**Hand-over after the visit to the test-bed company**

They run soil trays and rock walls for space-mining research groups, and build and repair their own rigs. They want a six-legged laboratory robot that rolls on wheels over flat soil and grips rough rock with its feet. How the legs share those two jobs is open. They would take two a year.

- **Size:** their trays are 700 mm wide. Standing or rolling, it must stay inside a 700 mm circle.
- **Mass:** 3.5 kg at most without its tool. A hoist with one hook takes off part of the weight, but the robot must also stand on three alternate feet with the hoist slack.
- **Tool:** their samplers weigh 0.3 kg and have a 24 mm spigot and four M3 screws on a 36 mm circle. They need 12 V at 2.5 A and data. Leave 90 mm clear under the mounting face.
- **Travel:** roll in a straight line at 0.15 m/s.
- **Grip:** the rock is uneven. A contact that catches early must not keep the others from finding hold.
- **Supply:** a 12 V, 60 A bench supply on a tether with an XT90 plug. The drives together may draw 215 W continuously.
- **Safety:** a flat hand on the robot, or a button at the bench, must cut power to every motor. The control electronics stay alive, and restarting is a deliberate act at the bench.
- **Surroundings:** indoors, dry, with abrasive soil dust.
- **Repair:** their technician changes a foot or any leg motor with hand tools, without splitting the body.

It is a middle-priced product: more than a hobby kit, far less than flight hardware. We would build it in our small prototype workshop. Two a year pays for no moulds or dies, and one technician does all the assembly.

---

**What stands on three feet**

With the tool I allow 3.3 kg, or 32.4 N. On three feet that is 10.8 N each. Alternate feet must therefore form a stable triangle, whatever job each foot does.

Every leg could carry both a wheel and a gripper. Another three of each, at roughly 115 g and 190 g, would add 0.9 kg to a robot I estimate at 3.0 kg, and break the 3.5 kg limit. So three legs end in wheels and three in claws, alternating round a hexagon. Either set is a tripod.

Each leg gets a vertical hip axis, a horizontal hip axis and a knee. With one drive per foot that makes 24 axes. I leave out steering joints: with ±60° of yaw, the two front wheel legs swing parallel to the rear one. Those two then stand at the end of their yaw, so they can steer only one way from straight ahead. The rear leg keeps its full range.

**Leg lengths and torque**

The hip axes are 49 mm apart, the thigh is 63 mm, and the knee is 112 mm from the wheel's axle. With a claw's shin upright and its thigh 11° below level, the foot lies 62 mm out from the pitch axis: 10.8 N × 0.062 m = 0.67 N·m. When the robot rolls, the rear wheel carries 42% of the weight, 13.6 N at 49 mm, which is also about 0.67 N·m.

A small 1 N·m servo rated at 0.35 N·m would overheat. I take a low-profile 12 V bus servo with metal gears, 0.8 N·m rated and 2.45 N·m at stall, for all eighteen leg axes. The small one is enough for wheels and claws. A straight leg would ask about 1.9 N·m of its hip, so long reaches must be brief.

At rated torque, with current in proportion to torque, the servos draw 18 × 0.88 A + 6 × 0.32 A = 17.8 A, or 213 W. At stall they draw 54 A, and the tool brings that to 56.5 A.

**Joints held on both sides**

A horn alone would carry each joint from one side. The foot's 10.8 N, about 20 mm off the fork's arm, would then load the servo's output bearing with 0.2 N·m. Instead every leg joint is a fork: a horn on the spline, and opposite it a flanged 4 × 10 × 4 bearing on a stainless shoulder pin screwed into the servo's rear boss.

The hip is two U brackets of 2 mm 5052 aluminium, bolted back to back and crosswise. They are laser-cut, bent at 2 mm radius, and reamed for the bearing. The yaw bracket's web stands 23.5 mm from its axis, which leaves 0.9 mm to the body plate's edge at 60° of yaw.

The thigh is a tube that takes a servo from each end. Two 30 mm tails with 0.15 mm of play each, and a 2.7 mm wall between them, give the 63 mm. The shin is a channel open toward the body, so the thigh can fold into it. Both are PA12, printed from powder. That needs no tooling and gives pockets, wire slots and screw seats in one piece. Bearing seats are reamed afterwards, because the printer does not hold a press fit.

**The body**

Two 2 mm plates of 6061 clamp the six yaw servos, with brass spacers of the servos' own 28 mm height. The yaw axes lie 120 mm from the centre. Slots at the corners let each servo slide out once its hip is off, so the body stays closed. The top plate has a hexagonal opening, 116 mm across flats, for boards and tether. Four steel wires rise beside it and meet 120 mm above, at about 9 N each when the robot hangs. The tool mount under the belly is turned aluminium.

**Wheels**

A 78 mm model tyre at 45 rpm gives π × 78 × 0.75 = 184 mm/s. The servo stands beside the wheel, and the printed rim bolts to its disc horn. Full rated torque is a thrust of 0.35 / 0.039 = 9 N. The knee is 151 mm and the hip 132 mm above the ground. In the worst direction, with the weight added, the thrust asks about 1.5 N·m of the knee and 1.8 N·m of the hip. Both are over the rating but under stall, so the controller must ease the wheels when those servos report their rated load.

**Claws that catch unevenly**

One rigid hook per finger would leave the hold to chance. Each claw has three fingers with six spines each. Every spine is a 0.8 mm spring-wire pawl with its own coil, standing 2 mm out of the sole, so a caught one does not stop its neighbours. The spines' pin lies 9 mm outboard of the points and 8 mm above them. Drag then turns a caught spine onto its stop.

One servo winds three tendons on a 15 mm drum: 7.8 mm × 85° = 11.6 mm of stroke. Each tendon pulls through a series spring of about 0.8 N/mm, preloaded by 7.5 mm. A finger that catches at once takes the whole stroke in its spring, from 6 N to about 15 N, while the others keep closing. That gives roughly 15 × 40/57 ≈ 11 N at the spines. A finger that catches late holds with less. Three fingers caught at once ask 3 × 15.3 N × 7.8 mm = 0.36 N·m, just over the servo's 0.35 N·m rating, so its overload limit has to ease a long hold.

**Power, stopping and leads**

The power board has a 60 A main fuse, a 60 A relay for the motors, a fuse for each leg and one for the tool. The stop loop runs through a button in the body's opening, its head 6 mm above the top plate, and on to the bench. It feeds a self-holding relay that only the bench's reset picks up again. The 5 V logic branches off ahead of the motor relay.

One 3.2 mm three-wire lead feeds each leg, whose four servos draw 9 A at stall behind a 10 A fuse. Yaw slack lies between the plates in a U of 11.7 mm radius. A clip beside the hip and a notch in the thigh guide the lead past the pitch joint. At the knee the leads hang in open loops, which are simple to replace but can snag. That stays open: they need a guide at the knee, which the model lacks so far.

**Assembly and repair**

Spacers and plates go together first, then the yaw servos from the corners and the boards through the opening. Hips, thighs and shins are built aside and joined with pins and horns; the feet, also built aside, are screwed in last. A foot comes off with one plug and four screws through the shin. Those screws cut their own thread in nylon, so repeated changes wear it. The block they hold in is a separate piece, bolted to the foot with four M3.

**Check against the brief**

- **700 mm circle:** met, about 630 mm, rolling with the claws lifted.
- **3.5 kg:** met by estimate at 3.0 kg, of which the servos are 1.17 kg. To be weighed.
- **Three feet, hoist slack:** met in the level stance at 0.67 of 0.8 N·m. Uneven loading in a stride is to be tested.
- **Tool:** met. The bore is 24 mm, the screws are on 36 mm, and the face stands 110 mm above ground. A socket in the belly beside the mount gives 12 V at 2.5 A and data.
- **0.15 m/s, straight:** met at 0.18 m/s on flat ground. Soft soil is to be tested.
- **Grip on uneven rock:** to be tested.
- **215 W and 60 A:** the current is met, about 57 A with every drive stalled and the tool and logic on. The power is 213 W by estimate with every drive at its rated torque, a margin so thin that it is to be measured. The sum leaves out the servos' no-load current, so the controller must also cap the drives' total at 215 W. The XT90 inlet bears 45 A lasting, so such a stall must be brief. The 60 A main fuse would not end it before the inlet overheats, so it must give way to a 30 A one, which isn't in the design yet. That is still above the 17.8 + 2.5 = 20.3 A of drives and tool at rated load. When it blows, the control electronics go dark too.
- **Stop:** to be tested; the circuit is laid out for it. There are no brakes, so the legs sag when power goes, and 3.3 kg can come down on a hand under the belly. Its instructions therefore forbid reaching under it unless its body rests on blocks, since the hoist takes off only part of the weight.
- **Dust:** to be tested. The joint bearings have shields and plugs shut the spare sockets, but there are no boots or further seals. The boards lie open under the top plate's opening, and need a cover or a coating before release.
- **Repair:** met. Feet and leg servos come off with the body closed. A claw's own servo comes out only after its three tendons are cut, so the whole foot is swapped first and mended at the bench.
- **Price:** not costed.
- **Workshop:** no piece we make needs a mould or die of its own. Whether one technician can do all the assembly is to be tried on the first robot.

design.py (build123d, millimetres) builds the pieces and their assembly, and ends with product, the parts list, where each made piece names the folder of its shop programs. Its other words: bodies: what moves as one, the first standing still; joins: how the copies of a body hold; joints: a tree, each at 0 in the pose drawn; stops: copies that meet at the end of a range; couples: gears, screws, belts and cables; springs: their two ends; cables: drawn only; order: each copy with the way it comes from, and how far; show: about six seconds of the product at work; yearly: how many are made in a year; spec: the ratings, loads, sizes and flows of such a product; drives: what moves each axis; tools: tool points with their payload; balances: it walks, flies, swims or balances. Part 1 of 3:

FILE: design.py
"""Six-legged space mining robot: three wheel legs and three claw legs on a hexagonal body."""
import math
from collections import defaultdict

from build123d import *


# Bus servo. Its z is the output's axis, and its tail points to -x.
SERVO_NOSE, SERVO_TAIL, SERVO_W, SERVO_H, SERVO_WAIST = 10, 30, 20, 28, 12
FACE = SERVO_H / 2
SERVO_HOLES = [(x, y) for x in (-10, -26) for y in (-7, 7)]  # M2 in both faces
SERVO_THREAD = 4.5
SPLINE_TEETH, SPLINE_D, SPLINE_ROOT, SPLINE_PLAY = 25, 5.9, 5.4, 0.04  # 25T servo spline
COLLAR_D, COLLAR_TOP, SPLINE_TOP = 8, 14.4, 17
BOSS_D, BOSS_TOP, CENTRE_THREAD = 7, 17.3, 6
PLUG_W, PLUG_T, PLUG_DEPTH, SOCKET_X, SOCKET_Z = 10, 4, 5.6, -2, -10  # three pins at 3 mm
PLUG_GRIP_H, PLUG_EXIT = 6, 4.2  # above the servo: the plug's back, and the lead of an angled plug
SMALL_TAIL, SMALL_H, SMALL_SOCKET_X, SMALL_SOCKET_Z = 24, 24, 2, -6  # the wheels' and claws' servo, with the same output face
SMALL_HOLES = [(x, y) for x in (-10, -20) for y in (-7, 7)]  # M2
POCKET_PLAY, PLUG_GRIP = 0.15, 0.02  # a side

# Every leg joint: a fork with a horn on one side and a flanged bearing on the other.
FORK = 20.5  # half the distance between the horn's seat and the bearing's flange
HUB_D, HUB_HOLE, HUB_ROOM, HORN_T, HORN_TIP, HORN_HOLES, HORN_SCREW_Z = 9, 9.1, 10, 2, 3, (9.5, 15), 21
BEARING_BORE, BEARING_D, BEARING_W, BEARING_RING, FLANGE_D, FLANGE_T = 4, 10, 4, 5.6, 11.6, 0.8  # MF104ZZ
BEARING_SEAT = BEARING_D - 0.01  # N7, a light press fit
PIN_D, PIN_THREAD, PIN_RELIEF, PIN_RELIEF_D = 3.98, 5, 1, 2.3
PIN_SEAT = BEARING_W - 0.1  # short of the boss, so that the head clamps the inner ring
PIN_STEP, PIN_STEP_D, PIN_HEAD_D, PIN_HEAD_H, PIN_KEY, PIN_KEY_DEPTH, PIN_PILOT = 0.3, 5.5, 7, 2.5, 2, 1.4, (2, 2.2)
M2_HOLE, M3_HOLE, M4_HOLE, M2_HEAD_HOLE, M3_HEAD_HOLE = 2.4, 3.4, 4.5, 4.6, 6.2
LEAD_IN = 0.4

# Body
SHEET, PLATE_R, PLATE_CORNER, OPENING_R, YAW_R = 2, 135, 2, 67, 120
CORNERS = [-90 + 60 * k for k in range(6)]
SPACER_D, SPACER_THREAD, SPACER_EDGE = 6, 8, 0.3
LEAD_D, TETHER_D = 3.2, 3.4  # a bus lead: 2 x 0.82 mm2 twisted with 0.25 mm2 for data; a core of the tether: 4 mm2; both in FEP
LOOP_BACK, LOOP_TRAVEL, LOOP_Y, LOOP_Z = 26, 0.22, 28, 9  # the yaw's slack, a U between the plates that rolls inward so far a degree
TIE_HOLE, SPACER_R, TIE_R, TIE_PITCH = 2, 80, 104, 21  # two rows of three holes along each side
WIRE_HOLES, BRIDLE_H = [(65, 0), (-65, 0), (14, -69), (-14, 69)], 120
SAMPLER_D, SAMPLER_H, SAMPLER_BORE, SAMPLER_DEPTH, SAMPLER_PILOT, SAMPLER_PCD = 46, 6, 24, 5, 28, 36
TOOL_SOCKET_AT, TOOL_SOCKET_L = (-40, 10), 10  # in the belly, beside the sampler mount
STANDOFF_HOLE, STANDOFF_KNURL, STANDOFF_D, STANDOFF_H, BOARD_T, BOARD_INSET = 4.2, 4.28, 5.5, 4, 1.6, 4.5
POWER_SIZE, POWER_AT = (92, 68), (22, -9)
CONTROL_SIZE, CONTROL_AT = (60, 34), (-10, 44)
INLET_AT, INLET_SIZE, INLET_PITCH, INLET_PIN, INLET_PLUG_H = (14, -4), (10, 21, 16), 11, 5, 12  # XT90, on the power board, from its middle
INLET_POLES = {"plus": (INLET_AT[0], INLET_AT[1] - INLET_PITCH / 2), "minus": (INLET_AT[0], INLET_AT[1] + INLET_PITCH / 2)}
RELAY_AT, RELAY_SIZE, RELAY_PIN, RELAY_PINS = (-20, -5), (15.2, 14, 17.8), 2, [(x, y) for x in (-0.5, 5) for y in (-3, 3)]  # two pins for each contact
BUS_SOCKETS = [(-11, -28), (6, -28), (6, 28), (-11, 28), (-28, 28), (-28, -28)]  # one for each leg
STOP_SOCKET, BENCH_SOCKET, TOOL_HEADER, LINK_SOCKET = (-41.5, -15), (20, -28), (-41.5, 15), (24, 28)
CONTROL_LINK, HOST_SOCKET = (10, -12), (-10, -12)  # on the controller board
STOP_AT, STOP_H, STOP_W, STOP_WALL, STOP_FEET, STOP_D = (-40, -25), 26, 16, 2.5, 15, 8
STOP_HEAD_D, STOP_HEAD_H = 14, 10  # the head stands above the top plate, for a flat hand

# Hip cross
BRACKET_W, BEND_R, YAW_REACH, PITCH_REACH, YAW_CORNER, PITCH_CORNER, WEB_HOLES = 26, 2, 23.5, 21.5, 9, 5, 14
HIP_L = YAW_REACH + 2 * SHEET + PITCH_REACH
ARM_SCREW_IN, ARM_SCREW_PITCH, YAW_ARMS, PITCH_ARMS = 4, 13, (1,), (1, -1)  # two screws by each bend but the yaw bracket's lower one; they stand back from the web, clear of the bend
CLIP_W, CLIP_T, CLIP_BORE = 6, 2, 3  # under the two screws of the left cheek, it holds the hip's lead beside the leg
CLIP_BACK, CLIP_JAW = 12, CLIP_BORE + 2 * CLIP_T  # its jaw stands behind the screws, so that the lead bends on over 3.5 diameters at any pitch

# Thigh. Its x runs from the hip pitch axis to the knee.
THIGH_L, THIGH_W, THIGH_TOP, THIGH_BOTTOM, THIGH_HEEL, THIGH_NOSE, THIGH_EDGE = 63, 33, 12.5, 17.5, 11, 10.5, 2
THIGH_CHIN, THIGH_SEAT, THIGH_BLEND, SLOT_L, SLOT_W = 7, 15.3, 1.2, 12, 5.5
BAY_LEDGE, DUCT_FLOOR, JUNCTION_SIZE = 2, 15.5, (12, 16, 5.6)  # the open bay for the plugs, and the bridge that holds the leads' junction
PORT_PITCH, NOTCH_X, NOTCH_MOUTH, LEAD_BOW = 5, 15, 2.4, 12  # the junction's leads; the hip's bows out over the idler, and snaps into a notch in the bay's left wall

# Shin. Its origin is the knee, x points outward and z up.
SHIN_L, SHIN_TOP, SHIN_HALF, SHIN_TOP_HALF, SHIN_HEEL, SHIN_W = 52, 21, 21, 16, 18, 43
SHIN_WALL, SHIN_WALL_TOP, SHIN_SHOULDER, SHIN_CORNER, SHIN_BLEND, SHIN_INSIDE = 3, 4, 5, 3, 2, 34.8
TOP_SLOT, SIDE_SLOT, LOW_SLOT, FRONT_SLOT = (24, 7.5, 13.5), (14, 3.5, 13.5, -9), (26, 8, -28), (7, 3, 13, -34)
BLOCK_H, BLOCK_SEAT, BLOCK_BEVEL, BLOCK_SCREW_X, BLOCK_SCREW_Z, BLOCK_SCREW_SEAT = 11, 8, 4, 14, 5.5, 19.3
BLOCK_HOLE, BLOCK_COUNTERBORE = 3.6, 6.5  # M3 to ISO 273 coarse and DIN 974-1, since the spigot alone centres the foot
KEY_W, KEY_H, PEG_D, PEG_X = 4, 2, 3, 11  # a rib in the shin and a peg on each wheel mount, which let a foot in one way only
TAPPING_PILOT, TAPPING_DEPTH = 1.8, 9
FOOT_SQUARE, SPIGOT_D, SPIGOT_H, INSERT_M2, INSERT_M3, INSERT_M4 = 20, 12, 2, (3, 3), (4, 4), (5, 6)

# Wheel foot. Its origin is the middle of the foot face.
AXLE_DROP, AXLE_OUT = 60, 8
TYRE_D, TYRE_W, TYRE_WALL, RIM_D, RIM_W, RIM_WALL, RIM_LIP = 78, 28, 3, 54, 26, 2, 1.2
MOUNT_SIZE, MOUNT_T, MOUNT_IN, MOUNT_WEB, CRADLE_WALL, CRADLE_H, GUSSET = 34, 6, 15.5, 4, 2.5, 6, 12
DISC_HORN_D, DISC_HORN_Z, DISC_HORN_T, DISC_HORN_PCD, DISC_HORN_PILOT, RIM_WEB = 20, 19.5, 3, 14, 7.5, 5
WHEEL_OFFSET = MOUNT_IN + MOUNT_WEB + FACE

# Claw foot. Its origin is the middle of the disc's top; one finger lies on +x.
CLAW_D, DISC_T, DECK_TOP, DECK_T, DECK_R, CLAW_HOLES_TURN = 84, 5, -41, 4, 35, 20
POST_R, POST_W, POST_IN, POST_FOOT = 36, 13, 30, 3
PIVOT, PIVOT_PIN, PIVOT_PLAY, FINGER_FLOAT = (38, -12), 3, 0.4, 2.5  # the pin lies over the middle of the spines' drag, in a slot of the finger
FINGER_W, FINGER_NECK, FINGER_PLAY, NOTCH_R = 20, 12, 0.3, 17.5
LUG_R, LUG_T, LUG_IN, LUG_FOOT, BUTTRESS_T = 3.5, 5, 31.5, -39, 4
BUTTRESS_OUTLINE = [(22, DECK_TOP - DECK_T), (31, DECK_TOP - DECK_T), (37, LUG_FOOT), (37, -20), (LUG_IN, -20), (22, -36)]
FINGER_IN, FINGER_OUT, FINGER_FLOOR, HEEL_TOP, PRONG_OUT, PRONG_W, PRONG_Y = 29, 43, -60, -30, 49, 3, 5.5
PAD_IN, PAD_OUT, PAD_W, PAD_TOP, PAD_SOLE, PAD_EDGE = 27, 58, 36, -54, -67, 5
FINGER_PIN_L, FINGER_PIN_KNURL, PAD_SCREW, PAD_SCREW_SEAT = 22, (3.08, 3.5), (39, -57.5), 12
TOE_X, PRONG_FLOOR = 46, -57  # from here the sole rises by the finger's turn, so that the spines lead it to the end of the stroke
PRONG_OUTLINE = [(FINGER_OUT - 1, -46), (PRONG_OUT, PAD_TOP), (PRONG_OUT, PRONG_FLOOR), (FINGER_OUT - 1, PRONG_FLOOR)]
COVER_OUT, COVER_T, COVER_SEAT, COVER_SCREW_Y, COVER_SCREW_X, RIB_T, RIB_R = 50.5, 3, 1.2, 15.5, (32, 45), 1, 3
SPINES, SPINE_PITCH, SPINE_D, SPINE_ANGLE, SPINE_GIVE, SPINE_SLOT = 6, 4.6, 0.8, 58, 2, (6, 1.4)
SPINE_AT, SPINE_PIN, SPINE_PIN_L = (53.5, -61), 3, 30  # the pin lies outboard of the points, so that drag turns them into the rock
SPINE_COIL, SPINE_TURNS, SPINE_LEAD, SPINE_PRELOAD = 2, 2, 0.85, 8  # mean radius, whole turns, their pitch, and degrees of preload
SPINE_TAIL, SPINE_TAIL_RISE, SPINE_ARM, SPINE_ARM_FALL, SPINE_BEND = 16, 3, 2.5, 35, 2
SPINE_BACK, SPINE_FLANK, SPINE_TIP_D = 32, 25, 0.12  # a short ground point: the angles of its three facets, and the width of its end
SPINE_STOP = (3.3, 4.5)  # the cover bears on the shank between these distances from the point
SPOOL_HUB, SPOOL_D, SPOOL_FLANGE_D, SPOOL_FLANGE, SPOOL_GROOVE, SPOOL_END, SPOOL_Z = 10, 15, 19, 1, 4, 2, 18.6
SPOOL_FLOOR, SPOOL_BORE, TENDON_D, TENDON_HOLE = 17.2, 7.4, 0.6, 1.5
ANCHOR_HOLE, ANCHOR_MOUTH, ANCHOR_BALL, TENDON_ANCHORS = 1, 2, 2.4, (150, 270, 30)
SPOOL_TOP, ANCHOR_Z = SPOOL_Z + SPOOL_FLANGE + SPOOL_GROOVE + SPOOL_END, SPOOL_Z + SPOOL_FLANGE + SPOOL_GROOVE / 2
ANCHOR_R = math.sqrt(SPOOL_BORE ** 2 - ANCHOR_HOLE ** 2) / 2 - math.sqrt(ANCHOR_BALL ** 2 - ANCHOR_HOLE ** 2) / 2  # a ball seated in its hole's mouth
TENDON_LEAVES = -74  # degrees from its finger at which a tendon leaves the drum
TENDON_Z = DECK_TOP + FACE - ANCHOR_Z
SADDLE_R, SADDLE_Z, SADDLE_W, SADDLE_ROOM = 6, -52.5, 8, 4  # the tendon turns up into the finger
RETURN_D, RETURN_WIRE, RETURN_COILS, RETURN_FREE, RETURN_X, RETURN_SEAT = 6, 0.4, 11, 23.5, 22.5, -21
RETURN_FITTED, SHELF_W, SHELF_T, SHELF_ROOT, PIP_D, PIP_H = -DISC_T - RETURN_SEAT, 7, 2.5, 9, 4.8, 1.5
SERIES_D, SERIES_WIRE, SERIES_COILS, SERIES_FREE, SERIES_FITTED = 7, 0.7, 12, 30.5, 23
SERIES_X, SERIES_SEAT, SERIES_POCKET, SERIES_LIP, NIPPLE_L = FINGER_IN + SADDLE_R, -43, 7.6, 1, 2

# Travel in degrees: yaw from radial, thigh above level, bend from straight. The foot meets the thigh just past the end of the bend,
# and the controller keeps neighbouring legs apart.
YAW_RANGE, LIFT_RANGE, BEND_RANGE, SPOOL_TURN, FINGER_TURN = (-60, 60), (-30, 80), {"wheel": (15, 135), "claw": (5, 125)}, 85, 17.5
BODY_Z = 132


def sin(degrees):
    return math.sin(math.radians(degrees))


def cos(degrees):
    return math.cos(math.radians(degrees))


def turned(point, degrees):
    x, y = point
    return x * cos(degrees) - y * sin(degrees), x * sin(degrees) + y * cos(degrees)


def square(side, degrees=0):
    return [turned((side / 2, side / 2), degrees + 90 * k) for k in range(4)]


def circle_of(diameter, count, degrees=0):
    return [turned((diameter / 2, 0), degrees + 360 * k / count) for k in range(count)]


def board_holes(size):
    return [(i * (size[0] / 2 - BOARD_INSET), j * (size[1] / 2 - BOARD_INSET)) for i in (-1, 1) for j in (-1, 1)]


def arm_screws(reach):
    return [(reach - ARM_SCREW_IN, way * ARM_SCREW_PITCH / 2) for way in (1, -1)]


def spline_outline(play=0):
    return [turned(((SPLINE_ROOT if k % 2 else SPLINE_D) / 2 + play, 0), 180 * k / SPLINE_TEETH) for k in range(2 * SPLINE_TEETH)]


def on_floor(slope):
    """Lift and bend that set a wheel on the floor, with its shin this far below level."""
    lift = math.degrees(math.asin(((SHIN_L + AXLE_DROP) * sin(slope) - AXLE_OUT * cos(slope) + TYRE_D / 2 - BODY_Z) / THIGH_L))
    return lift, lift + slope


LEGS = {
    "front": ("claw", 23, 19, 118, -20),
    "front right": ("wheel", 9, *on_floor(113), "right"),
    "rear right": ("claw", -30, 20, 106, 160),
    "rear": ("wheel", 32, *on_floor(95), "left"),
    "rear left": ("claw", -4, 31, 117, 70),
    "front left": ("wheel", -31, *on_floor(111), "left"),
}
# The thigh's sockets that take a lead; the others are shut.
THIGH_PLUGS = {leg: ("pitch bottom", *more) for leg, more in {
    "front": ("pitch top", "knee top"), "front right": ("knee bottom", "pitch top"), "rear right": ("knee bottom", "knee top"),
    "rear": ("knee bottom",), "rear left": ("knee bottom", "knee top"), "front left": ("knee bottom",)}.items()}
JUNCTION_Z = -(DUCT_FLOOR + SERVO_W / 2 + POCKET_PLAY) / 2
STANDOFFS = [(at[0] + x, at[1] + y) for size, at in ((POWER_SIZE, POWER_AT), (CONTROL_SIZE, CONTROL_AT)) for x, y in board_holes(size)]
SPACERS = circle_of(2 * SPACER_R, 6) + [(-TIE_R, way * TIE_PITCH) for way in (1, -1)]
TIE_HOLES = [(r, k * TIE_PITCH) for r in (SPACER_R, TIE_R) for k in (-1, 0, 1)]
STOP_SCREWS = [(STOP_AT[0], STOP_AT[1] + way * STOP_FEET) for way in (-1, 1)]
TOP_SERVO_SCREWS, BOTTOM_SERVO_SCREWS = SERVO_HOLES[1:3], SERVO_HOLES[::3]
SPINE_ROWS = [SPINE_PITCH * (k - (SPINES - 1) / 2) for k in range(SPINES)]
SPINE_WRAP = 360 * SPINE_TURNS + 180 + SPINE_TAIL_RISE + SPINE_ARM_FALL
SPINE_SIDE = SPINE_LEAD * SPINE_WRAP / 720  # the tail lies this far to one side of its row, and the hook to the other
COVER_SCREWS = [(x, way * COVER_SCREW_Y) for x in COVER_SCREW_X for way in (1, -1)]
SOCKETS, SMALL_SOCKETS = ({way: Pos(x, way * SERVO_W / 2, z) * Rot(-90 * way, 0, 0) for way in (1, -1)} for x, z in ((SOCKET_X, SOCKET_Z), (SMALL_SOCKET_X, SMALL_SOCKET_Z)))
UP = (Align.CENTER, Align.CENTER, Align.MIN)
DOWN = (Align.CENTER, Align.CENTER, Align.MAX)


def revolved(*profile):
    """A round solid about z from its (radius, z) outline."""
    with BuildPart() as part:
        with BuildSketch(Plane.XZ):
            Polygon(*profile, align=None)
        revolve(axis=Axis.Z)
    return part.part


def bore(d, start, end):
    """The room of a hole along z, with a lead-in at its start."""
    lead = math.copysign(LEAD_IN, end - start)
    return revolved((0, start), (d / 2 + LEAD_IN, start), (d / 2, start + lead), (d / 2, end), (0, end))


def spigot():
    r = SPIGOT_D / 2 - POCKET_PLAY
    return revolved((0, 0), (r, 0), (r, SPIGOT_H - LEAD_IN), (r - LEAD_IN, SPIGOT_H), (0, SPIGOT_H))


def pip():
    """A cone that centres the end of a return spring and lets it lean."""
    return revolved((0, 0), (PIP_D / 2, 0), (PIP_D / 2 - PIP_H / 2, PIP_H), (0, PIP_H))


def servo_outline(margin=0, corner=1.5, tail=SERVO_TAIL):
    with BuildSketch() as outline:
        with Locations(((SERVO_NOSE - tail) / 2, 0)):
            RectangleRounded(SERVO_NOSE + tail + 2 * margin, SERVO_W + 2 * margin, corner)
    return outline.sketch


def horn_outline(margin=0):
    with BuildSketch() as outline:
        Circle(HUB_D / 2 + margin)
        with Locations((HORN_HOLES[-1], 0)):
            Circle(HORN_TIP + margin)
        lean = math.degrees(math.asin((HUB_D / 2 - HORN_TIP) / HORN_HOLES[-1]))
        hub, tip = turned((0, HUB_D / 2 + margin), -lean), turned((0, HORN_TIP + margin), -lean)
        Polygon((hub[0], -hub[1]), (HORN_HOLES[-1] + tip[0], -tip[1]), (HORN_HOLES[-1] + tip[0], tip[1]), hub, align=None)
    return outline.sketch


def plug_outline(margin=0):
    with BuildSketch() as outline:
        Rectangle(PLUG_W + 2 * margin, PLUG_T + 2 * margin)
        with Locations((PLUG_W / 2, PLUG_T / 4)):
            Rectangle(1 + 2 * margin, 1 + 2 * margin)  # key
    return outline.sketch


def plate_outline(slot, servo_screws):
    """What both body plates share: the hexagon, and the holes for servos, spacers and cable ties."""
    with BuildSketch() as outline:
        RegularPolygon(PLATE_R, 6, rotation=30)
        with PolarLocations(PLATE_R, 6, CORNERS[0]):  # each yaw servo slides out at its corner
            SlotCenterToCenter(2 * (PLATE_R - YAW_R), slot, mode=Mode.SUBTRACT)
        fillet(outline.vertices().sort_by_distance((0, 0))[-12:], PLATE_CORNER)
        with Locations(*[turned((YAW_R + x, y), a) for a in CORNERS for x, y in servo_screws]):
            Circle(M2_HOLE / 2, mode=Mode.SUBTRACT)
        with Locations(*SPACERS):
            Circle(M3_HOLE / 2, mode=Mode.SUBTRACT)
        with Locations(*[turned(p, a + 30) for a in CORNERS for p in TIE_HOLES]):
            Circle(TIE_HOLE / 2, mode=Mode.SUBTRACT)
    return outline.sketch


# ---------------------------------------------------------------- body


def make_top_plate():
    with BuildPart() as plate:
        with BuildSketch():
            add(plate_outline(HUB_ROOM, TOP_SERVO_SCREWS))
            with BuildSketch(mode=Mode.SUBTRACT) as opening:
                RegularPolygon(OPENING_R, 6, rotation=30)
                fillet(opening.vertices(), SHEET)
            with Locations(*WIRE_HOLES):
                Circle(TIE_HOLE / 2, mode=Mode.SUBTRACT)
        extrude(amount=SHEET)
    return plate.part


def make_bottom_plate():
    with BuildPart() as plate:
        with BuildSketch():
            add(plate_outline(BOSS_D + 2 * POCKET_PLAY, BOTTOM_SERVO_SCREWS))
            Circle(SAMPLER_PILOT / 2 + POCKET_PLAY, mode=Mode.SUBTRACT)
            with Locations(*circle_of(SAMPLER_PCD, 4, 45), *STOP_SCREWS, *STANDOFFS):
                Circle(M3_HOLE / 2, mode=Mode.SUBTRACT)
            with Locations(TOOL_SOCKET_AT):
                Circle(STOP_D / 2 + POCKET_PLAY, mode=Mode.SUBTRACT)
        extrude(amount=SHEET)
    return plate.part


def make_spacer():
    with BuildPart() as spacer:
        Cylinder(SPACER_D / 2, SERVO_H, align=UP)
        chamfer(spacer.edges().filter_by(GeomType.CIRCLE), SPACER_EDGE)
        Hole(1.25)
        with Locations(Pos(0, 0, SERVO_H), Rot(180, 0, 0)):
            Cylinder(1.5, SPACER_THREAD, align=DOWN, mode=Mode.SUBTRACT)  # M3
    return spacer.part


def make_sampler_mount():
    """A flange under the belly; its top face is z = 0. Four M3 hold it, and four more take the tool, which a blind bore centres."""
    with BuildPart() as mount:
        Cylinder(SAMPLER_D / 2, SAMPLER_H, align=DOWN)
        Cylinder(SAMPLER_PILOT / 2, SHEET, align=UP)
        with Locations((0, 0, -SAMPLER_H)):
            Cylinder(SAMPLER_BORE / 2, SAMPLER_DEPTH, align=UP, mode=Mode.SUBTRACT)
        rims = mount.edges().filter_by(GeomType.CIRCLE).group_by(Axis.Z)
        chamfer(rims[0] + rims[-1], LEAD_IN)
        with Locations(*circle_of(SAMPLER_PCD, 8)):
            Cylinder(1.5, SAMPLER_H, align=DOWN, mode=Mode.SUBTRACT)
    return mount.part


def make_stop_bracket():
    """A bridge that lifts the stop button into the opening."""
    with BuildPart() as bracket:
        Box(STOP_W, 2 * STOP_FEET + 10, STOP_WALL, align=UP)
        Box(STOP_W, STOP_W + 2 * STOP_WALL, STOP_H, align=UP)
        fillet(bracket.edges().filter_by(Axis.X).group_by(Axis.Z)[-1], STOP_WALL + 1)
        Box(STOP_W, STOP_W, STOP_H - STOP_WALL, align=UP, mode=Mode.SUBTRACT)
        Cylinder(STOP_D / 2 + POCKET_PLAY, STOP_H, align=UP, mode=Mode.SUBTRACT)
        with Locations((0, -STOP_FEET), (0, STOP_FEET)):
            Cylinder(M3_HOLE / 2, STOP_WALL, align=UP, mode=Mode.SUBTRACT)
    return bracket.part


def board(size):
    with BuildPart() as bare:
        with BuildSketch():
            RectangleRounded(*size, BOARD_INSET)
            with Locations(*board_holes(size)):
                Circle(STANDOFF_HOLE / 2, mode=Mode.SUBTRACT)
        extrude(amount=BOARD_T)
    return bare.part


def make_power_board():
    with BuildPart() as pcb:
        add(board(POWER_SIZE))
        with Locations(*INLET_POLES.values()):
            Hole(INLET_PIN / 2)
        with Locations(RELAY_AT), Locations(*RELAY_PINS):
            Hole(RELAY_PIN / 2)
    return pcb.part


def make_controller_board():
    return board(CONTROL_SIZE)


# ---------------------------------------------------------------- legs


def bracket(reach, corner, arms):
    """A U about the joint's axis z, with its web on +x: horn above, bearing below. arms: those that have screws by the bend."""
    with BuildPart() as u:
        with BuildSketch(Plane.XZ) as section:
            with Locations((-BRACKET_W / 2, 0)):
                Rectangle(BRACKET_W / 2 + reach + SHEET, 2 * FORK, align=(Align.MIN, Align.CENTER))
            fillet(section.vertices().group_by(Axis.X)[-1], BEND_R + SHEET)
            with BuildSketch(mode=Mode.SUBTRACT) as inside:
                with Locations((-BRACKET_W / 2, 0)):
                    Rectangle(BRACKET_W / 2 + reach, 2 * (FORK - SHEET), align=(Align.MIN, Align.CENTER))
                fillet(inside.vertices().group_by(Axis.X)[-1], BEND_R)
        extrude(amount=BRACKET_W / 2, both=True)
        fillet(u.edges().filter_by(Axis.Z).group_by(Axis.X)[0], corner)
        Cylinder(HUB_HOLE / 2, FORK, align=UP, mode=Mode.SUBTRACT)
        Cylinder(BEARING_SEAT / 2, FORK, align=DOWN, mode=Mode.SUBTRACT)
        with Locations(*[(x, 0) for x in HORN_HOLES]):
            Cylinder(1, FORK, align=UP, mode=Mode.SUBTRACT)  # M2
        with Locations(*[(x, y, way * FORK) for x, y in arm_screws(reach) for way in arms]):
            Cylinder(1, 2 * SHEET, mode=Mode.SUBTRACT)  # M2
        with BuildSketch(Plane.YZ.offset(reach)):
            with Locations(*square(WEB_HOLES)):
                Circle(M3_HOLE / 2)
        extrude(amount=SHEET, mode=Mode.SUBTRACT)
    return u.part


def make_yaw_bracket():
    return bracket(YAW_REACH, YAW_CORNER, YAW_ARMS)


def make_pitch_bracket():
    return bracket(PITCH_REACH, PITCH_CORNER, PITCH_ARMS)


def make_lead_clip():
    """A foot that stands on z = 0, and an arm along x with a jaw at its end, into which the lead snaps from +y."""
    with BuildPart() as clip:
        with BuildSketch():
            SlotCenterToCenter(ARM_SCREW_PITCH, CLIP_W, rotation=90)
            Rectangle(CLIP_BACK, CLIP_JAW, align=(Align.MIN, Align.CENTER))
            with Locations((0, -ARM_SCREW_PITCH / 2), (0, ARM_SCREW_PITCH / 2)):
                Circle(M2_HOLE / 2, mode=Mode.SUBTRACT)
        extrude(amount=CLIP_T)
        with BuildSketch(Plane.YZ.offset(CLIP_BACK)) as jaw:
            Rectangle(CLIP_JAW, CLIP_JAW, align=(Align.CENTER, Align.MIN))
            fillet(jaw.vertices().group_by(Axis.Y)[-1], CLIP_T)
            with Locations((0, CLIP_JAW / 2)):
                Circle(CLIP_BORE / 2, mode=Mode.SUBTRACT)
                Rectangle(CLIP_JAW, NOTCH_MOUTH, align=(Align.MIN, Align.CENTER), mode=Mode.SUBTRACT)
        extrude(amount=CLIP_W / 2, both=True)
    return clip.part


def make_idler_pin():
    """A shoulder screw. The shoulder's end is z = 0, and the thread points to -z."""
    head = PIN_SEAT + PIN_STEP
    top = head + PIN_HEAD_H
    with BuildPart() as pin:
        add(revolved((0, -PIN_THREAD), (1.1, -PIN_THREAD), (1.5, 0.4 - PIN_THREAD), (1.5, -PIN_RELIEF), (PIN_RELIEF_D / 2, -PIN_RELIEF),
                     (PIN_RELIEF_D / 2, 0), (PIN_D / 2 - 0.2, 0), (PIN_D / 2, 0.2), (PIN_D / 2, PIN_SEAT), (PIN_STEP_D / 2, PIN_SEAT),
                     (PIN_STEP_D / 2, head), (PIN_HEAD_D / 2, head), (PIN_HEAD_D / 2, top - LEAD_IN), (PIN_HEAD_D / 2 - LEAD_IN, top), (0, top)))
        with BuildSketch(Plane.XY.offset(top)):
            RegularPolygon(PIN_KEY / 2, 6, major_radius=False)
        extrude(amount=-PIN_KEY_DEPTH, mode=Mode.SUBTRACT)
        with Locations((0, 0, top)):
            add(revolved((0, 0), (PIN_PILOT[0] / 2, 0), (PIN_PILOT[0] / 2, 0.36 - PIN_PILOT[1]), (0, -PIN_PILOT[1])), mode=Mode.SUBTRACT)
    return pin.part


def make_thigh():
    """A tube that takes a servo from each end, with an open bay for plugs and leads beneath them."""
    start, end, chin = -THIGH_HEEL, THIGH_L + THIGH_NOSE, THIGH_CHIN - THIGH_BOTTOM
    with BuildPart() as thigh:
        with BuildSketch(Plane.YZ.offset(start)):
            with Locations((0, (THIGH_TOP - THIGH_BOTTOM) / 2)):
                RectangleRounded(THIGH_W, THIGH_TOP + THIGH_BOTTOM, THIGH_EDGE)
        extrude(amount=end - start)
        fillet(thigh.faces().filter_by(Axis.X).edges(), THIGH_BLEND)
        with BuildSketch(Plane.XZ):
            Polygon((start, chin - 2), (start, -THIGH_BOTTOM), (start + THIGH_CHIN + 2, -THIGH_BOTTOM), align=None)
            Polygon((end, chin - 2), (end - THIGH_CHIN - 2, -THIGH_BOTTOM), (end, -THIGH_BOTTOM), align=None)
        extrude(amount=THIGH_W, both=True, mode=Mode.SUBTRACT)
        for axis, way, mouth in ((0, 1, start), (THIGH_L, -1, end)):
            pocket = (SERVO_H + 2 * POCKET_PLAY, SERVO_W + 2 * POCKET_PLAY)
            with BuildSketch(Plane.YZ.offset(mouth)):
                Rectangle(*pocket)
            extrude(amount=axis + way * (SERVO_TAIL + POCKET_PLAY) - mouth, mode=Mode.SUBTRACT)
            with BuildSketch(Plane.YZ.offset(mouth)):
                Rectangle(*[side + 2 * LEAD_IN for side in pocket])
            with BuildSketch(Plane.YZ.offset(mouth + way * LEAD_IN)):
                Rectangle(*pocket)
            loft(mode=Mode.SUBTRACT)
            screws = [(axis - way * x, y) for x, y in SERVO_HOLES[:2]]
            with BuildSketch(Plane.XZ):  # ways in for spline and boss, and the servo's screws
                with Locations((axis - way * SERVO_NOSE, 0)):
                    SlotCenterToCenter(2 * SERVO_NOSE, HUB_ROOM)
                with Locations(*screws):
                    Circle(M2_HOLE / 2)
            extrude(amount=THIGH_W, both=True, mode=Mode.SUBTRACT)
            for side in (1, -1):
                with BuildSketch(Plane.XZ.offset(side * THIGH_SEAT)):
                    with Locations(*screws):
                        Circle(M2_HEAD_HOLE / 2)
                extrude(amount=side * THIGH_W, mode=Mode.SUBTRACT)
            with BuildSketch():  # plug slot
                with Locations((axis - way * SOCKET_X, -SOCKET_Z)):
                    RectangleRounded(SLOT_L, SLOT_W, 1)
            extrude(amount=THIGH_W, mode=Mode.SUBTRACT)
        wall, roof = SERVO_H / 2 + POCKET_PLAY, -SERVO_W / 2 - POCKET_PLAY
        with BuildSketch(Plane.XY.offset(roof)):  # the bay, less its bridge
            with Locations((start, BAY_LEDGE - wall)):
                Rectangle(end - start, 2 * wall - BAY_LEDGE, align=(Align.MIN, Align.MIN))
            with Locations((THIGH_L / 2, 0)):
                Rectangle(JUNCTION_SIZE[0], THIGH_W, mode=Mode.SUBTRACT)
        extrude(amount=-THIGH_BOTTOM, mode=Mode.SUBTRACT)
        with Locations((THIGH_L / 2, 0, -DUCT_FLOOR)):
            Box(JUNCTION_SIZE[0], JUNCTION_SIZE[1] + 2 * POCKET_PLAY, DUCT_FLOOR + roof, align=UP, mode=Mode.SUBTRACT)
        with BuildSketch(Plane.XZ):
            with Locations((NOTCH_X, JUNCTION_Z)):
                Circle(CLIP_BORE / 2)
                Rectangle(NOTCH_MOUTH, THIGH_BOTTOM, align=(Align.CENTER, Align.MAX))
        extrude(amount=-THIGH_W, mode=Mode.SUBTRACT)
    return thigh.part


def make_shin():
    """A channel that is open toward the body: the horn is sunk in its right cheek, the bearing in its left."""
    screws = [(way * BLOCK_SCREW_X, BLOCK_SCREW_Z - SHIN_L) for way in (-1, 1)]
    with BuildPart() as shin:
        with BuildSketch(Plane.XZ) as cheek:
            Polygon((-SHIN_HEEL, -SHIN_L), (SHIN_HALF, -SHIN_L), (SHIN_HALF, SHIN_SHOULDER), (SHIN_TOP_HALF, SHIN_TOP),
                    (-SHIN_TOP_HALF, SHIN_TOP), (-SHIN_HALF, SHIN_SHOULDER), align=None)
            fillet(cheek.vertices().filter_by_position(Axis.Y, 0, SHIN_TOP), SHIN_CORNER + 1)
        extrude(amount=SHIN_W / 2, both=True)
        with BuildSketch(Plane.XY.offset(-SHIN_L)) as plan:
            Rectangle(2 * SHIN_HALF, SHIN_W)
            fillet(plan.vertices().group_by(Axis.X)[-1], SHIN_CORNER)
        extrude(amount=SHIN_L + SHIN_TOP, mode=Mode.INTERSECT)
        with BuildSketch(Plane.XZ):
            inner, brow = SHIN_HALF - SHIN_WALL, (SHIN_HALF - SHIN_BLEND, SHIN_WALL_TOP - SHIN_BLEND)
            Polygon((-SHIN_W, -SHIN_L), (inner, -SHIN_L), (inner, SHIN_WALL_TOP), (brow[0], SHIN_WALL_TOP), brow, (SHIN_W, brow[1]), (SHIN_W, SHIN_W), (-SHIN_W, SHIN_W), align=None)
            with Locations(brow):
                Circle(SHIN_BLEND, mode=Mode.SUBTRACT)
        extrude(amount=SHIN_INSIDE / 2, both=True, mode=Mode.SUBTRACT)
        with BuildSketch(Plane.XZ):
            with Locations((0, TOP_SLOT[2])):
                RectangleRounded(*TOP_SLOT[:2], 2.5)
            with Locations((0, LOW_SLOT[2])):
                RectangleRounded(*LOW_SLOT[:2], 3)
            with Locations(*[(way * SIDE_SLOT[2], SIDE_SLOT[3]) for way in (-1, 1)]):
                SlotOverall(*SIDE_SLOT[:2], rotation=90)
            with Locations(*screws):
                Circle(M2_HOLE / 2)
        extrude(amount=SHIN_W, both=True, mode=Mode.SUBTRACT)
        for side in (1, -1):
            with BuildSketch(Plane.XZ.offset(side * BLOCK_SCREW_SEAT)):
                with Locations(*screws):
                    Circle(M2_HEAD_HOLE / 2)
            extrude(amount=side * SHIN_W, mode=Mode.SUBTRACT)
        with BuildSketch(Plane.YZ):
            with Locations(FRONT_SLOT[2:]):
                SlotOverall(*FRONT_SLOT[:2])
        extrude(amount=SHIN_HALF, mode=Mode.SUBTRACT)
        with BuildSketch(Plane.XZ):  # key
            Polygon((inner, -SHIN_L), (inner, BLOCK_H - SHIN_L), (inner - KEY_H, BLOCK_H - KEY_H - SHIN_L), (inner - KEY_H, LEAD_IN - SHIN_L), (inner - KEY_H + LEAD_IN, -SHIN_L), align=None)
        extrude(amount=KEY_W / 2, both=True)
        with BuildSketch(Plane.XZ):
            Circle(BEARING_SEAT / 2)
        extrude(amount=-SHIN_W, mode=Mode.SUBTRACT)
        with BuildSketch(Plane.XZ.offset(-FORK)):
            Circle(FLANGE_D / 2 + 0.3)
        extrude(amount=-SHIN_W, mode=Mode.SUBTRACT)
        with BuildSketch(Plane.XZ):
            Circle(HUB_D / 2 + POCKET_PLAY)
            with Locations(*[(0, -x) for x in HORN_HOLES]):
                Circle(INSERT_M2[0] / 2)
        extrude(amount=SHIN_W, mode=Mode.SUBTRACT)
        with BuildSketch(Plane.XZ.offset(FORK)):
            add(horn_outline(POCKET_PLAY), rotation=-90)
        extrude(amount=SHIN_W, mode=Mode.SUBTRACT)
    return shin.part


def make_foot_block():
    """Closes the shin and carries the foot face, z = 0: a pilot bore, a peg's hole and four M3 on a square. Its groove takes the shin's key."""
    length, width = 2 * (SHIN_HALF - SHIN_WALL - POCKET_PLAY), SHIN_INSIDE - 2 * POCKET_PLAY
    with BuildPart() as block:
        Box(length, width, BLOCK_H, align=UP)
        chamfer(block.edges().filter_by(Axis.Y).group_by(Axis.Z)[-1], BLOCK_BEVEL)
        chamfer(block.edges().filter_by(Axis.X).group_by(Axis.Z)[-1], LEAD_IN)
        add(bore(SPIGOT_D, 0, BLOCK_H), mode=Mode.SUBTRACT)
        with Locations((length / 2, 0)):
            Box(2 * (KEY_H + POCKET_PLAY), KEY_W + 4 * POCKET_PLAY, BLOCK_H, align=UP, mode=Mode.SUBTRACT)
        with Locations((-PEG_X, 0)):
            add(bore(PEG_D + 4 * POCKET_PLAY, 0, SPIGOT_H + 1), mode=Mode.SUBTRACT)
        with Locations(*[(x, y, BLOCK_H) for x, y in square(FOOT_SQUARE)]):
            CounterBoreHole(BLOCK_HOLE / 2, BLOCK_COUNTERBORE / 2, BLOCK_H - BLOCK_SEAT)
        for side in (1, -1):
            with BuildSketch(Plane.XZ.offset(side * width / 2)):
                with Locations(*[(way * BLOCK_SCREW_X, BLOCK_SCREW_Z) for way in (-1, 1)]):
                    Circle(TAPPING_PILOT / 2)
            extrude(amount=-side * TAPPING_DEPTH, mode=Mode.SUBTRACT)
    return block.part


# ---------------------------------------------------------------- wheel foot

WHEEL_SERVO = {side: Plane((AXLE_OUT, way * WHEEL_OFFSET, -AXLE_DROP), x_dir=(0, 0, -1), z_dir=(0, -way, 0)) for side, way in (("right", -1), ("left", 1))}


def make_right_wheel_mount():
    out, half, seat = MOUNT_IN + MOUNT_WEB, SERVO_W / 2 + CRADLE_WALL, WHEEL_SERVO["right"].offset(FACE)
    with BuildPart() as mount:
        with BuildSketch():
            with Locations((-MOUNT_SIZE / 2, -out)):
                RectangleRounded(MOUNT_SIZE / 2 + AXLE_OUT + half, MOUNT_SIZE / 2 + out, 1, align=(Align.MIN, Align.MIN))
        extrude(amount=-MOUNT_T)
        add(spigot())
        with Locations((-PEG_X, 0)):
            Cylinder(PEG_D / 2, SPIGOT_H, align=UP)
        with BuildSketch(Plane.YZ.offset(AXLE_OUT)):  # web, with a buttress outside and a gusset inside
            tail = SMALL_TAIL - AXLE_DROP
            Polygon((-out, 1 - MOUNT_T), (-out - CRADLE_H, tail + CRADLE_WALL), (-out - CRADLE_H, tail), (-out, tail), (-out, -AXLE_DROP),
                    (-MOUNT_IN, -AXLE_DROP), (-MOUNT_IN, -MOUNT_T - GUSSET), (GUSSET, 1 - MOUNT_T), align=None)
        extrude(amount=half - 1, both=True)
        with BuildSketch(seat.offset(MOUNT_WEB)):
            add(servo_outline(CRADLE_WALL, 4, SMALL_TAIL))
        extrude(amount=-MOUNT_WEB - CRADLE_H)
        with BuildSketch(seat):
            add(servo_outline(POCKET_PLAY, tail=SMALL_TAIL))
        extrude(amount=-CRADLE_H, mode=Mode.SUBTRACT)
        with Locations(seat.offset(MOUNT_WEB)):
            Hole(HUB_D / 2 + 1, MOUNT_WEB)
            with Locations(*SMALL_HOLES):
                Cylinder(M2_HOLE / 2, MOUNT_WEB, align=DOWN, mode=Mode.SUBTRACT)
                Cylinder(M2_HEAD_HOLE / 2, MOUNT_WEB / 2, align=DOWN, mode=Mode.SUBTRACT)
        with Locations(*square(FOOT_SQUARE)):
            Cylinder(INSERT_M3[0] / 2, INSERT_M3[1] + 1, align=DOWN, mode=Mode.SUBTRACT)
    return mount.part


def make_left_wheel_mount():
    with BuildPart() as mount:
        add(make_right_wheel_mount())
        mirror(about=Plane.XZ, mode=Mode.REPLACE)
    return mount.part


def make_rim():
    """About the axle z, with z = 0 in the middle of the tread."""
    r, half = RIM_D / 2, RIM_W / 2
    seat = DISC_HORN_Z + DISC_HORN_T - WHEEL_OFFSET
    with BuildPart() as rim:
        add(revolved((0, seat), (r - RIM_WALL, seat), (r - RIM_WALL, -half), (r + RIM_LIP, -half), (r + RIM_LIP, 1.5 - half), (r, 1.5 - half),
                     (r, half - 1.5), (r + RIM_LIP, half - 1.5), (r + RIM_LIP / 2, half), (r - RIM_WALL, half), (r - RIM_WALL, seat + RIM_WEB), (0, seat + RIM_WEB)))
        add(bore(DISC_HORN_PILOT + 2 * POCKET_PLAY, seat, seat + RIM_WEB), mode=Mode.SUBTRACT)
        with BuildSketch(Plane.XY.offset(seat)):
            with Locations(*circle_of(DISC_HORN_PCD, 4)):
                Circle(M3_HOLE / 2)
            with Locations(*circle_of(35, 8, 22.5)):
                Circle(5)
        extrude(amount=RIM_WEB, mode=Mode.SUBTRACT)
    return rim.part


def make_tyre():
    r, half, bead = TYRE_D / 2, TYRE_W / 2, RIM_W / 2 - 1.5
    seat, lip = RIM_D / 2, RIM_D / 2 + RIM_LIP + 0.2
    with BuildPart() as tyre:
        with BuildSketch(Plane.XZ) as section:
            Polygon((seat, -bead), (lip, -bead), (lip + 1, -half), (r, -half), (r, half), (lip + 1, half), (lip, bead), (seat, bead), align=None)
            fillet(section.vertices().group_by(Axis.X)[-1], 7)
            with BuildSketch(mode=Mode.SUBTRACT) as air:
                with Locations((seat, 0)):
                    Rectangle(r - TYRE_WALL - seat, 2 * (bead - TYRE_WALL), align=(Align.MIN, Align.CENTER))
                fillet(air.vertices().group_by(Axis.X)[-1], 4)
        revolve(axis=Axis.Z)
    return tyre.part


# ---------------------------------------------------------------- claw foot


def make_claw_disc():
    with BuildPart() as disc:
        Cylinder(CLAW_D / 2, DISC_T, align=DOWN)
        chamfer(disc.edges().group_by(Axis.Z)[-1], LEAD_IN)
        add(spigot())
        with Locations(*circle_of(2 * POST_R, 3, 60)):
            Hole(M4_HOLE / 2)
        with Locations(*square(FOOT_SQUARE, CLAW_HOLES_TURN)):
            Hole(INSERT_M3[0] / 2)
        with Locations(*[Pos(x, y, -DISC_T) * Rot(180, 0, 0) for x, y in circle_of(2 * RETURN_X, 3)]):
            add(pip())
    return disc.part


def make_claw_cage():
    """A deck for the servo, three posts for the disc, and for each finger two lugs on buttresses."""
    bottom, gap = DECK_TOP - DECK_T, FINGER_W / 2 + FINGER_PLAY
    with BuildPart() as cage:
        with BuildSketch(Plane.XY.offset(bottom)):
            Circle(DECK_R)
            with PolarLocations(NOTCH_R + DECK_R / 2, 3):
                Rectangle(DECK_R, 2 * gap, mode=Mode.SUBTRACT)
        extrude(amount=DECK_T)
        with BuildSketch(Plane.XY.offset(bottom - POST_FOOT)):
            with PolarLocations((POST_IN + CLAW_D / 2) / 2, 3, 60):
                RectangleRounded(CLAW_D / 2 - POST_IN, POST_W, 4)
        extrude(amount=POST_FOOT - bottom - DISC_T)
        for k in range(3):
            side = Plane.XZ.rotated((0, 0, 120 * k))
            for way in (1, -1):
                with BuildSketch(side.offset(way * gap)):
                    Polygon(*BUTTRESS_OUTLINE, align=None)
                extrude(amount=way * BUTTRESS_T)
                with BuildSketch(side.offset(way * (FINGER_NECK / 2 + FINGER_PLAY))):
                    Polygon((LUG_IN, LUG_FOOT), (PIVOT[0], LUG_FOOT), (PIVOT[0] + LUG_R, HEEL_TOP), (PIVOT[0] + LUG_R, PIVOT[1]), (PIVOT[0] - LUG_R, PIVOT[1]), (LUG_IN, -20), align=None)
                    with Locations(PIVOT):
                        Circle(LUG_R)
                        Circle(PIVOT_PIN / 2, mode=Mode.SUBTRACT)
                extrude(amount=way * LUG_T)
        add(bore(SPOOL_HUB + 1, DECK_TOP, bottom), mode=Mode.SUBTRACT)
        with Locations(*[(x, y, DECK_TOP) for x, y in SMALL_HOLES]):
            Cylinder(M2_HOLE / 2, DECK_T, align=DOWN, mode=Mode.SUBTRACT)
        with Locations(*[(x, y, bottom) for x, y in SMALL_HOLES]):
            Cylinder(M2_HEAD_HOLE / 2, DECK_T / 2, align=UP, mode=Mode.SUBTRACT)
        with Locations(*[(x, y, -DISC_T) for x, y in circle_of(2 * POST_R, 3, 60)]):
            Cylinder(INSERT_M4[0] / 2, INSERT_M4[1] + 1.5, align=DOWN, mode=Mode.SUBTRACT)
    return cage.part


def make_spool():
    """In the servo's coordinates. Each tendon passes through the drum into the bore, where the ball on its end seats in the hole's mouth."""
    drum, end = SPOOL_Z + SPOOL_FLANGE, SPOOL_TOP - SPOOL_END
    with BuildPart() as spool:
        add(revolved((0, COLLAR_TOP), (SPOOL_HUB / 2 - LEAD_IN, COLLAR_TOP), (SPOOL_HUB / 2, COLLAR_TOP + LEAD_IN), (SPOOL_HUB / 2, SPOOL_Z),
                     (SPOOL_FLANGE_D / 2, SPOOL_Z), (SPOOL_FLANGE_D / 2, drum), (SPOOL_D / 2, drum), (SPOOL_D / 2, end), (SPOOL_FLANGE_D / 2, end),
                     (SPOOL_FLANGE_D / 2, SPOOL_TOP), (SPOOL_BORE / 2, SPOOL_TOP), (SPOOL_BORE / 2, SPOOL_FLOOR), (0, SPOOL_FLOOR)))
        with BuildSketch(Plane.XY.offset(COLLAR_TOP)):
            Polygon(*spline_outline(SPLINE_PLAY), align=None)
        extrude(amount=SPOOL_FLOOR - COLLAR_TOP, mode=Mode.SUBTRACT)
        for anchor in TENDON_ANCHORS:
            with Locations(Plane.YZ.rotated((0, 0, anchor)).offset(SPOOL_D / 2)), Locations((0, ANCHOR_Z)):
                CounterSinkHole(ANCHOR_HOLE / 2, ANCHOR_MOUTH / 2, SPOOL_D / 2 - 1, 90)
    return spool.part


def make_finger():
    """Its neck hangs on the pin by a slot, and its heel stops on the lugs. The series spring stands in a window that opens to one side,
    the return spring on a shelf. Two prongs key the pad, which is screwed on from both sides."""
    out, top, shelf = PIVOT[0] + LUG_R, PIVOT[1] + LUG_R, RETURN_X - SHELF_W / 2
    window, turn = SERIES_FITTED + NIPPLE_L, SADDLE_Z + SADDLE_R
    with BuildPart() as finger:
        with BuildSketch(Plane.XZ) as neck:
            Polygon((FINGER_IN, SERIES_SEAT), (out, SERIES_SEAT), (out, top), (PIVOT[0] - LUG_R / 2, top), (FINGER_IN, PIVOT[1] - LUG_R), align=None)
            fillet(neck.vertices().filter_by_position(Axis.Y, HEEL_TOP, 0), 3)
        extrude(amount=FINGER_NECK / 2, both=True)
        with BuildSketch(Plane.XZ):
            Polygon((FINGER_IN, FINGER_FLOOR), (FINGER_OUT, FINGER_FLOOR), (FINGER_OUT, SERIES_SEAT + out - FINGER_OUT), (out, SERIES_SEAT), (LUG_IN, SERIES_SEAT),
                    (LUG_IN, HEEL_TOP), (FINGER_IN, HEEL_TOP), align=None)
        extrude(amount=FINGER_W / 2, both=True)
        with BuildSketch(Plane.XZ):
            Polygon((shelf, RETURN_SEAT), (shelf, RETURN_SEAT - SHELF_T), (FINGER_IN, RETURN_SEAT - SHELF_ROOT), (FINGER_IN, RETURN_SEAT), align=None)
        extrude(amount=SHELF_W / 2, both=True)
        with Locations((RETURN_X, 0, RETURN_SEAT)):
            add(pip())
        for way in (1, -1):
            with BuildSketch(Plane.XZ.offset(way * PRONG_Y)):
                Polygon(*PRONG_OUTLINE, align=None)
            extrude(amount=PRONG_W / 2, both=True)
        with BuildSketch(Plane.XZ):
            with Locations((PIVOT[0], PIVOT[1] - FINGER_FLOAT / 2)):
                SlotOverall(PIVOT_PIN + FINGER_FLOAT + PIVOT_PLAY / 4, PIVOT_PIN + PIVOT_PLAY, rotation=90)
            with Locations(PAD_SCREW):
                Circle(TAPPING_PILOT / 2)
        extrude(amount=FINGER_W, both=True, mode=Mode.SUBTRACT)
        with BuildSketch(Plane.XY.offset(SERIES_SEAT + SERIES_LIP)):  # window, with a lip that keeps the spring on its seat
            with Locations((SERIES_X, -FINGER_W / 2)):
                SlotCenterToCenter(FINGER_W, SERIES_POCKET, rotation=90)
        extrude(amount=window - SERIES_LIP, mode=Mode.SUBTRACT)
        with Locations((SERIES_X, 0, SERIES_SEAT)):
            Cylinder(SERIES_POCKET / 2, SERIES_LIP, align=UP, mode=Mode.SUBTRACT)
        with BuildSketch(Plane.XZ):  # the tendon's way over the saddle
            with Locations((FINGER_IN, turn)):
                Rectangle(SADDLE_R + TENDON_HOLE / 2, SADDLE_R + SADDLE_ROOM, align=(Align.MIN, Align.MAX))
                Circle(SADDLE_R - TENDON_HOLE / 2, mode=Mode.SUBTRACT)
        extrude(amount=SADDLE_W / 2, both=True, mode=Mode.SUBTRACT)
        fillet(finger.edges().filter_by(Axis.Y).sort_by_distance((FINGER_IN, 0, SADDLE_Z))[0], TENDON_HOLE)
        with Locations((SERIES_X, 0, turn)):
            Cylinder(TENDON_HOLE / 2, SERIES_SEAT - turn, align=UP, mode=Mode.SUBTRACT)
    return finger.part


# From the pin: where a spine's tail ends, where its shank starts, and its point, which lies on the outside of the hook's bend and stands out of the sole by its give.
SPINE_HEEL = turned((-SPINE_TAIL, -SPINE_COIL), -SPINE_TAIL_RISE)

SPINE_HOOK = Vector(turned((-SPINE_ARM, SPINE_COIL - SPINE_BEND), SPINE_ARM_FALL)) + turned((0, SPINE_BEND), SPINE_ANGLE)
SPINE_SHANK = (SPINE_AT[1] + SPINE_HOOK.Y + SPINE_D / 2 * cos(SPINE_ANGLE) - PAD_SOLE + SPINE_GIVE) / sin(SPINE_ANGLE)
SPINE_END = SPINE_HOOK + turned((-SPINE_SHANK, SPINE_D / 2), SPINE_ANGLE)
SPINE_POINT_AT = (SPINE_END.X, -SPINE_SIDE, SPINE_END.Y)


def toe_relief():
    with BuildSketch() as wedge:
        Polygon((TOE_X, PAD_SOLE), (PAD_OUT, PAD_SOLE), (PAD_OUT, PAD_SOLE + (PAD_OUT - TOE_X) * sin(FINGER_TURN) / cos(FINGER_TURN)), align=None)
    return wedge.sketch


def make_pad():
    """The finger sits in its top. Beneath is a room for the spines and the cover's ribs; its low roof presses the spines' tails down, and its walls keep their pin in."""
    seat, roof, room = PAD_SOLE + COVER_T, SPINE_AT[1] + SPINE_HEEL[1] + SPINE_D / 2, RIB_R + 2 * POCKET_PLAY
    with BuildPart() as pad:
        with Locations(((PAD_IN + PAD_OUT) / 2, 0, PAD_SOLE)):
            Box(PAD_OUT - PAD_IN, PAD_W, PAD_TOP - PAD_SOLE, align=UP)
        fillet(pad.edges().filter_by(Axis.Y).group_by(Axis.Z)[-1].sort_by(Axis.X)[-1], PAD_EDGE)
        fillet(pad.edges().filter_by(Plane.XZ).filter_by_position(Axis.Z, PAD_SOLE + 1, PAD_TOP).filter_by_position(Axis.X, PAD_IN + 1, PAD_OUT), 1)
        with BuildSketch(Plane.XY.offset(FINGER_FLOOR)):
            with Locations((PAD_IN, 0)):
                Rectangle(FINGER_OUT + POCKET_PLAY - PAD_IN, FINGER_W + 2 * POCKET_PLAY, align=(Align.MIN, Align.CENTER))
        with BuildSketch(Plane.XY.offset(PRONG_FLOOR)):
            with Locations((PAD_IN, -PRONG_Y), (PAD_IN, PRONG_Y)):
                Rectangle(PRONG_OUT + POCKET_PLAY - PAD_IN, PRONG_W + 2 * POCKET_PLAY, align=(Align.MIN, Align.CENTER))
        extrude(amount=PAD_TOP - FINGER_FLOOR, mode=Mode.SUBTRACT)
        with BuildSketch(Plane.XZ):
            add(toe_relief())
            with Locations((PAD_IN, PAD_SOLE)):
                Rectangle(COVER_OUT + 2 * POCKET_PLAY - PAD_IN, COVER_T, align=(Align.MIN, Align.MIN))
        extrude(amount=PAD_W, both=True, mode=Mode.SUBTRACT)
        with BuildSketch(Plane.XZ):  # tails and hooks
            heel = SPINE_AT[0] + SPINE_HEEL[0] - 1
            Polygon((heel, seat), (SPINE_AT[0], seat), (SPINE_AT[0], SPINE_AT[1] + room), (COVER_OUT, SPINE_AT[1] + room), (COVER_SCREW_X[1], roof), (heel, roof), align=None)
        extrude(amount=(SPINES * SPINE_PITCH - RIB_T) / 2, both=True, mode=Mode.SUBTRACT)
        with BuildSketch(Plane.XZ):  # ribs and pin
            with Locations((SPINE_AT[0], SPINE_AT[1] + room)):
                RectangleRounded(2 * room, PAD_TOP - PAD_SOLE, RIB_R / 2, align=(Align.CENTER, Align.MAX))
            with Locations((SPINE_AT[0], seat)):
                Rectangle(2 * RIB_R, RIB_R, align=(Align.MAX, Align.MIN))
        extrude(amount=SPINE_PIN_L / 2 + 2 * POCKET_PLAY, both=True, mode=Mode.SUBTRACT)
        with Locations(*[(x, y, seat) for x, y in COVER_SCREWS]):
            Cylinder(TAPPING_PILOT / 2, TAPPING_DEPTH, align=UP, mode=Mode.SUBTRACT)
        with Locations(*[(x, y, PAD_TOP) for x, y in COVER_SCREWS[2:]]):  # the outer pair runs through
            Hole(TAPPING_PILOT / 2)
        with BuildSketch(Plane.XZ):
            with Locations(PAD_SCREW):
                Circle(M2_HOLE / 2)
        extrude(amount=PAD_W, both=True, mode=Mode.SUBTRACT)
        for side in (1, -1):
            with BuildSketch(Plane.XZ.offset(side * PAD_SCREW_SEAT)):
                with Locations(PAD_SCREW):
                    Circle(M2_HEAD_HOLE / 2)
            extrude(amount=side * PAD_W, mode=Mode.SUBTRACT)
    return pad.part


def make_pad_cover():
    """The sole. Its ribs carry the spines' pin, and each hook comes through a slot whose outer end is its stop, so this one piece sets the points."""
    seat = PAD_SOLE + COVER_T
    low, high = (SPINE_END + SPINE_AT + turned((along, -SPINE_D), SPINE_ANGLE) for along in SPINE_STOP)
    with BuildPart() as cover:
        with Locations(((PAD_IN + COVER_OUT) / 2, 0, PAD_SOLE)):
            Box(COVER_OUT - PAD_IN, PAD_W, COVER_T, align=UP)
        with BuildSketch(Plane.XZ):
            with Locations(SPINE_AT):
                Circle(RIB_R)
            Polygon((COVER_OUT - RIB_R / 2, PAD_SOLE), (SPINE_AT[0], PAD_SOLE), SPINE_AT, (COVER_OUT, SPINE_AT[1]), (COVER_OUT - RIB_R / 2, seat), align=None)
            with Locations(SPINE_AT):
                Circle(SPINE_PIN / 2, mode=Mode.SUBTRACT)
        extrude(amount=SPINE_PIN_L / 2, both=True)
        for y in SPINE_ROWS:
            with BuildSketch(Plane.XZ.offset(-y)):  # room for the coil
                Polygon((COVER_OUT, PAD_SOLE), (PAD_OUT, PAD_SOLE), (PAD_OUT, PAD_TOP), (TOE_X, PAD_TOP), (TOE_X, seat), (COVER_OUT, seat), align=None)
            extrude(amount=(SPINE_PITCH - RIB_T) / 2, both=True, mode=Mode.SUBTRACT)
            with BuildSketch(Plane.XZ.offset(SPINE_SIDE - y)):  # the hook's slot
                Polygon((low.X - SPINE_SLOT[0], PAD_SOLE), (low.X, PAD_SOLE), (low.X, low.Y), (high.X, high.Y), (high.X + seat - high.Y, seat), (low.X - SPINE_SLOT[0], seat), align=None)
            extrude(amount=SPINE_SLOT[1] / 2, both=True, mode=Mode.SUBTRACT)
        with BuildSketch(Plane.XZ):
            add(toe_relief())
        extrude(amount=PAD_W, both=True, mode=Mode.SUBTRACT)
        with Locations(*[(x, y, PAD_SOLE) for x, y in COVER_SCREWS]):
            Cylinder(M2_HOLE / 2, COVER_T, align=UP, mode=Mode.SUBTRACT)
        with BuildSketch(Plane.XY.offset(PAD_SOLE)):  # the heads' seats open to the sides
            with Locations(*[(x, y + math.copysign(M2_HEAD_HOLE / 2, y)) for x, y in COVER_SCREWS]):
                SlotCenterToCenter(M2_HEAD_HOLE, M2_HEAD_HOLE, rotation=90)
        extrude(amount=COVER_T - COVER_SEAT, mode=Mode.SUBTRACT)
    return cover.part


def make_spine():
    """One wire, a pawl with its own spring: a tail, a coil about the pin along y, and a hook that points down toward the claw's axis.
    The ground opens the coil, away from the pin."""
    tail, arm = (Plane(Vector(x, side * SPINE_SIDE, z), x_dir=(x, 0, z), z_dir=(-z, 0, x))
                 for side, (x, z) in ((1, turned((0, -SPINE_COIL), -SPINE_TAIL_RISE)), (-1, turned((0, SPINE_COIL), SPINE_ARM_FALL))))
    with BuildPart() as spine:
        with BuildLine(Plane.XZ.offset(SPINE_SIDE)):
            leg = PolarLine(turned((0, SPINE_COIL), SPINE_ARM_FALL), SPINE_ARM, 180 + SPINE_ARM_FALL)
            bend = JernArc(leg @ 1, leg % 1, SPINE_BEND, SPINE_ANGLE - SPINE_ARM_FALL)
            Line(bend @ 1, bend @ 1 + (bend % 1) * SPINE_SHANK)
        with BuildSketch(arm):
            Circle(SPINE_D / 2)
        sweep()
        shank = Vector(cos(SPINE_ANGLE), 0, sin(SPINE_ANGLE))
        facet = lambda land, angle: [*((along * cos(angle), land + along * sin(angle)) for along in (-SPINE_TIP_D, 2 * SPINE_D)), (-SPINE_TIP_D, 2 * SPINE_D)]
        with BuildSketch(Plane(SPINE_POINT_AT, x_dir=shank, z_dir=(0, 1, 0))):
            Polygon(*facet(SPINE_TIP_D, SPINE_BACK), align=None)
        extrude(amount=SPINE_D, both=True, mode=Mode.SUBTRACT)
        for way in (1, -1):
            with BuildSketch(Plane(SPINE_POINT_AT, x_dir=shank, z_dir=shank.cross(Vector(0, way, 0)))):
                Polygon(*facet(SPINE_TIP_D / 2, SPINE_FLANK), align=None)
            extrude(amount=2 * SPINE_D, both=True, mode=Mode.SUBTRACT)
        with BuildLine():
            add(Plane((0, SPINE_SIDE, 0), x_dir=tail.x_dir, z_dir=(0, -1, 0)) * Edge.make_helix(SPINE_LEAD, 2 * SPINE_SIDE, SPINE_COIL))
        with BuildSketch(tail):
            Circle(SPINE_D / 2)
        sweep(is_frenet=True)
        with BuildSketch(tail):
            Circle(SPINE_D / 2)
        extrude(amount=-SPINE_TAIL)
    return spine.part


def make_spine_pin():
    with BuildPart() as pin:
        Cylinder(SPINE_PIN / 2, SPINE_PIN_L, align=UP)
        chamfer(pin.edges().filter_by(GeomType.CIRCLE), SPINE_PIN / 10)
    return pin.part


def tube(outside, inside, length):
    with BuildPart() as part:
        Cylinder(outside / 2, length, align=UP)
        Hole(inside / 2)
    return part.part


def make_return_spring():
    return tube(RETURN_D, RETURN_D - 2 * RETURN_WIRE, RETURN_FITTED)


def make_series_spring():
    return tube(SERIES_D, SERIES_D - 2 * SERIES_WIRE, SERIES_FITTED)
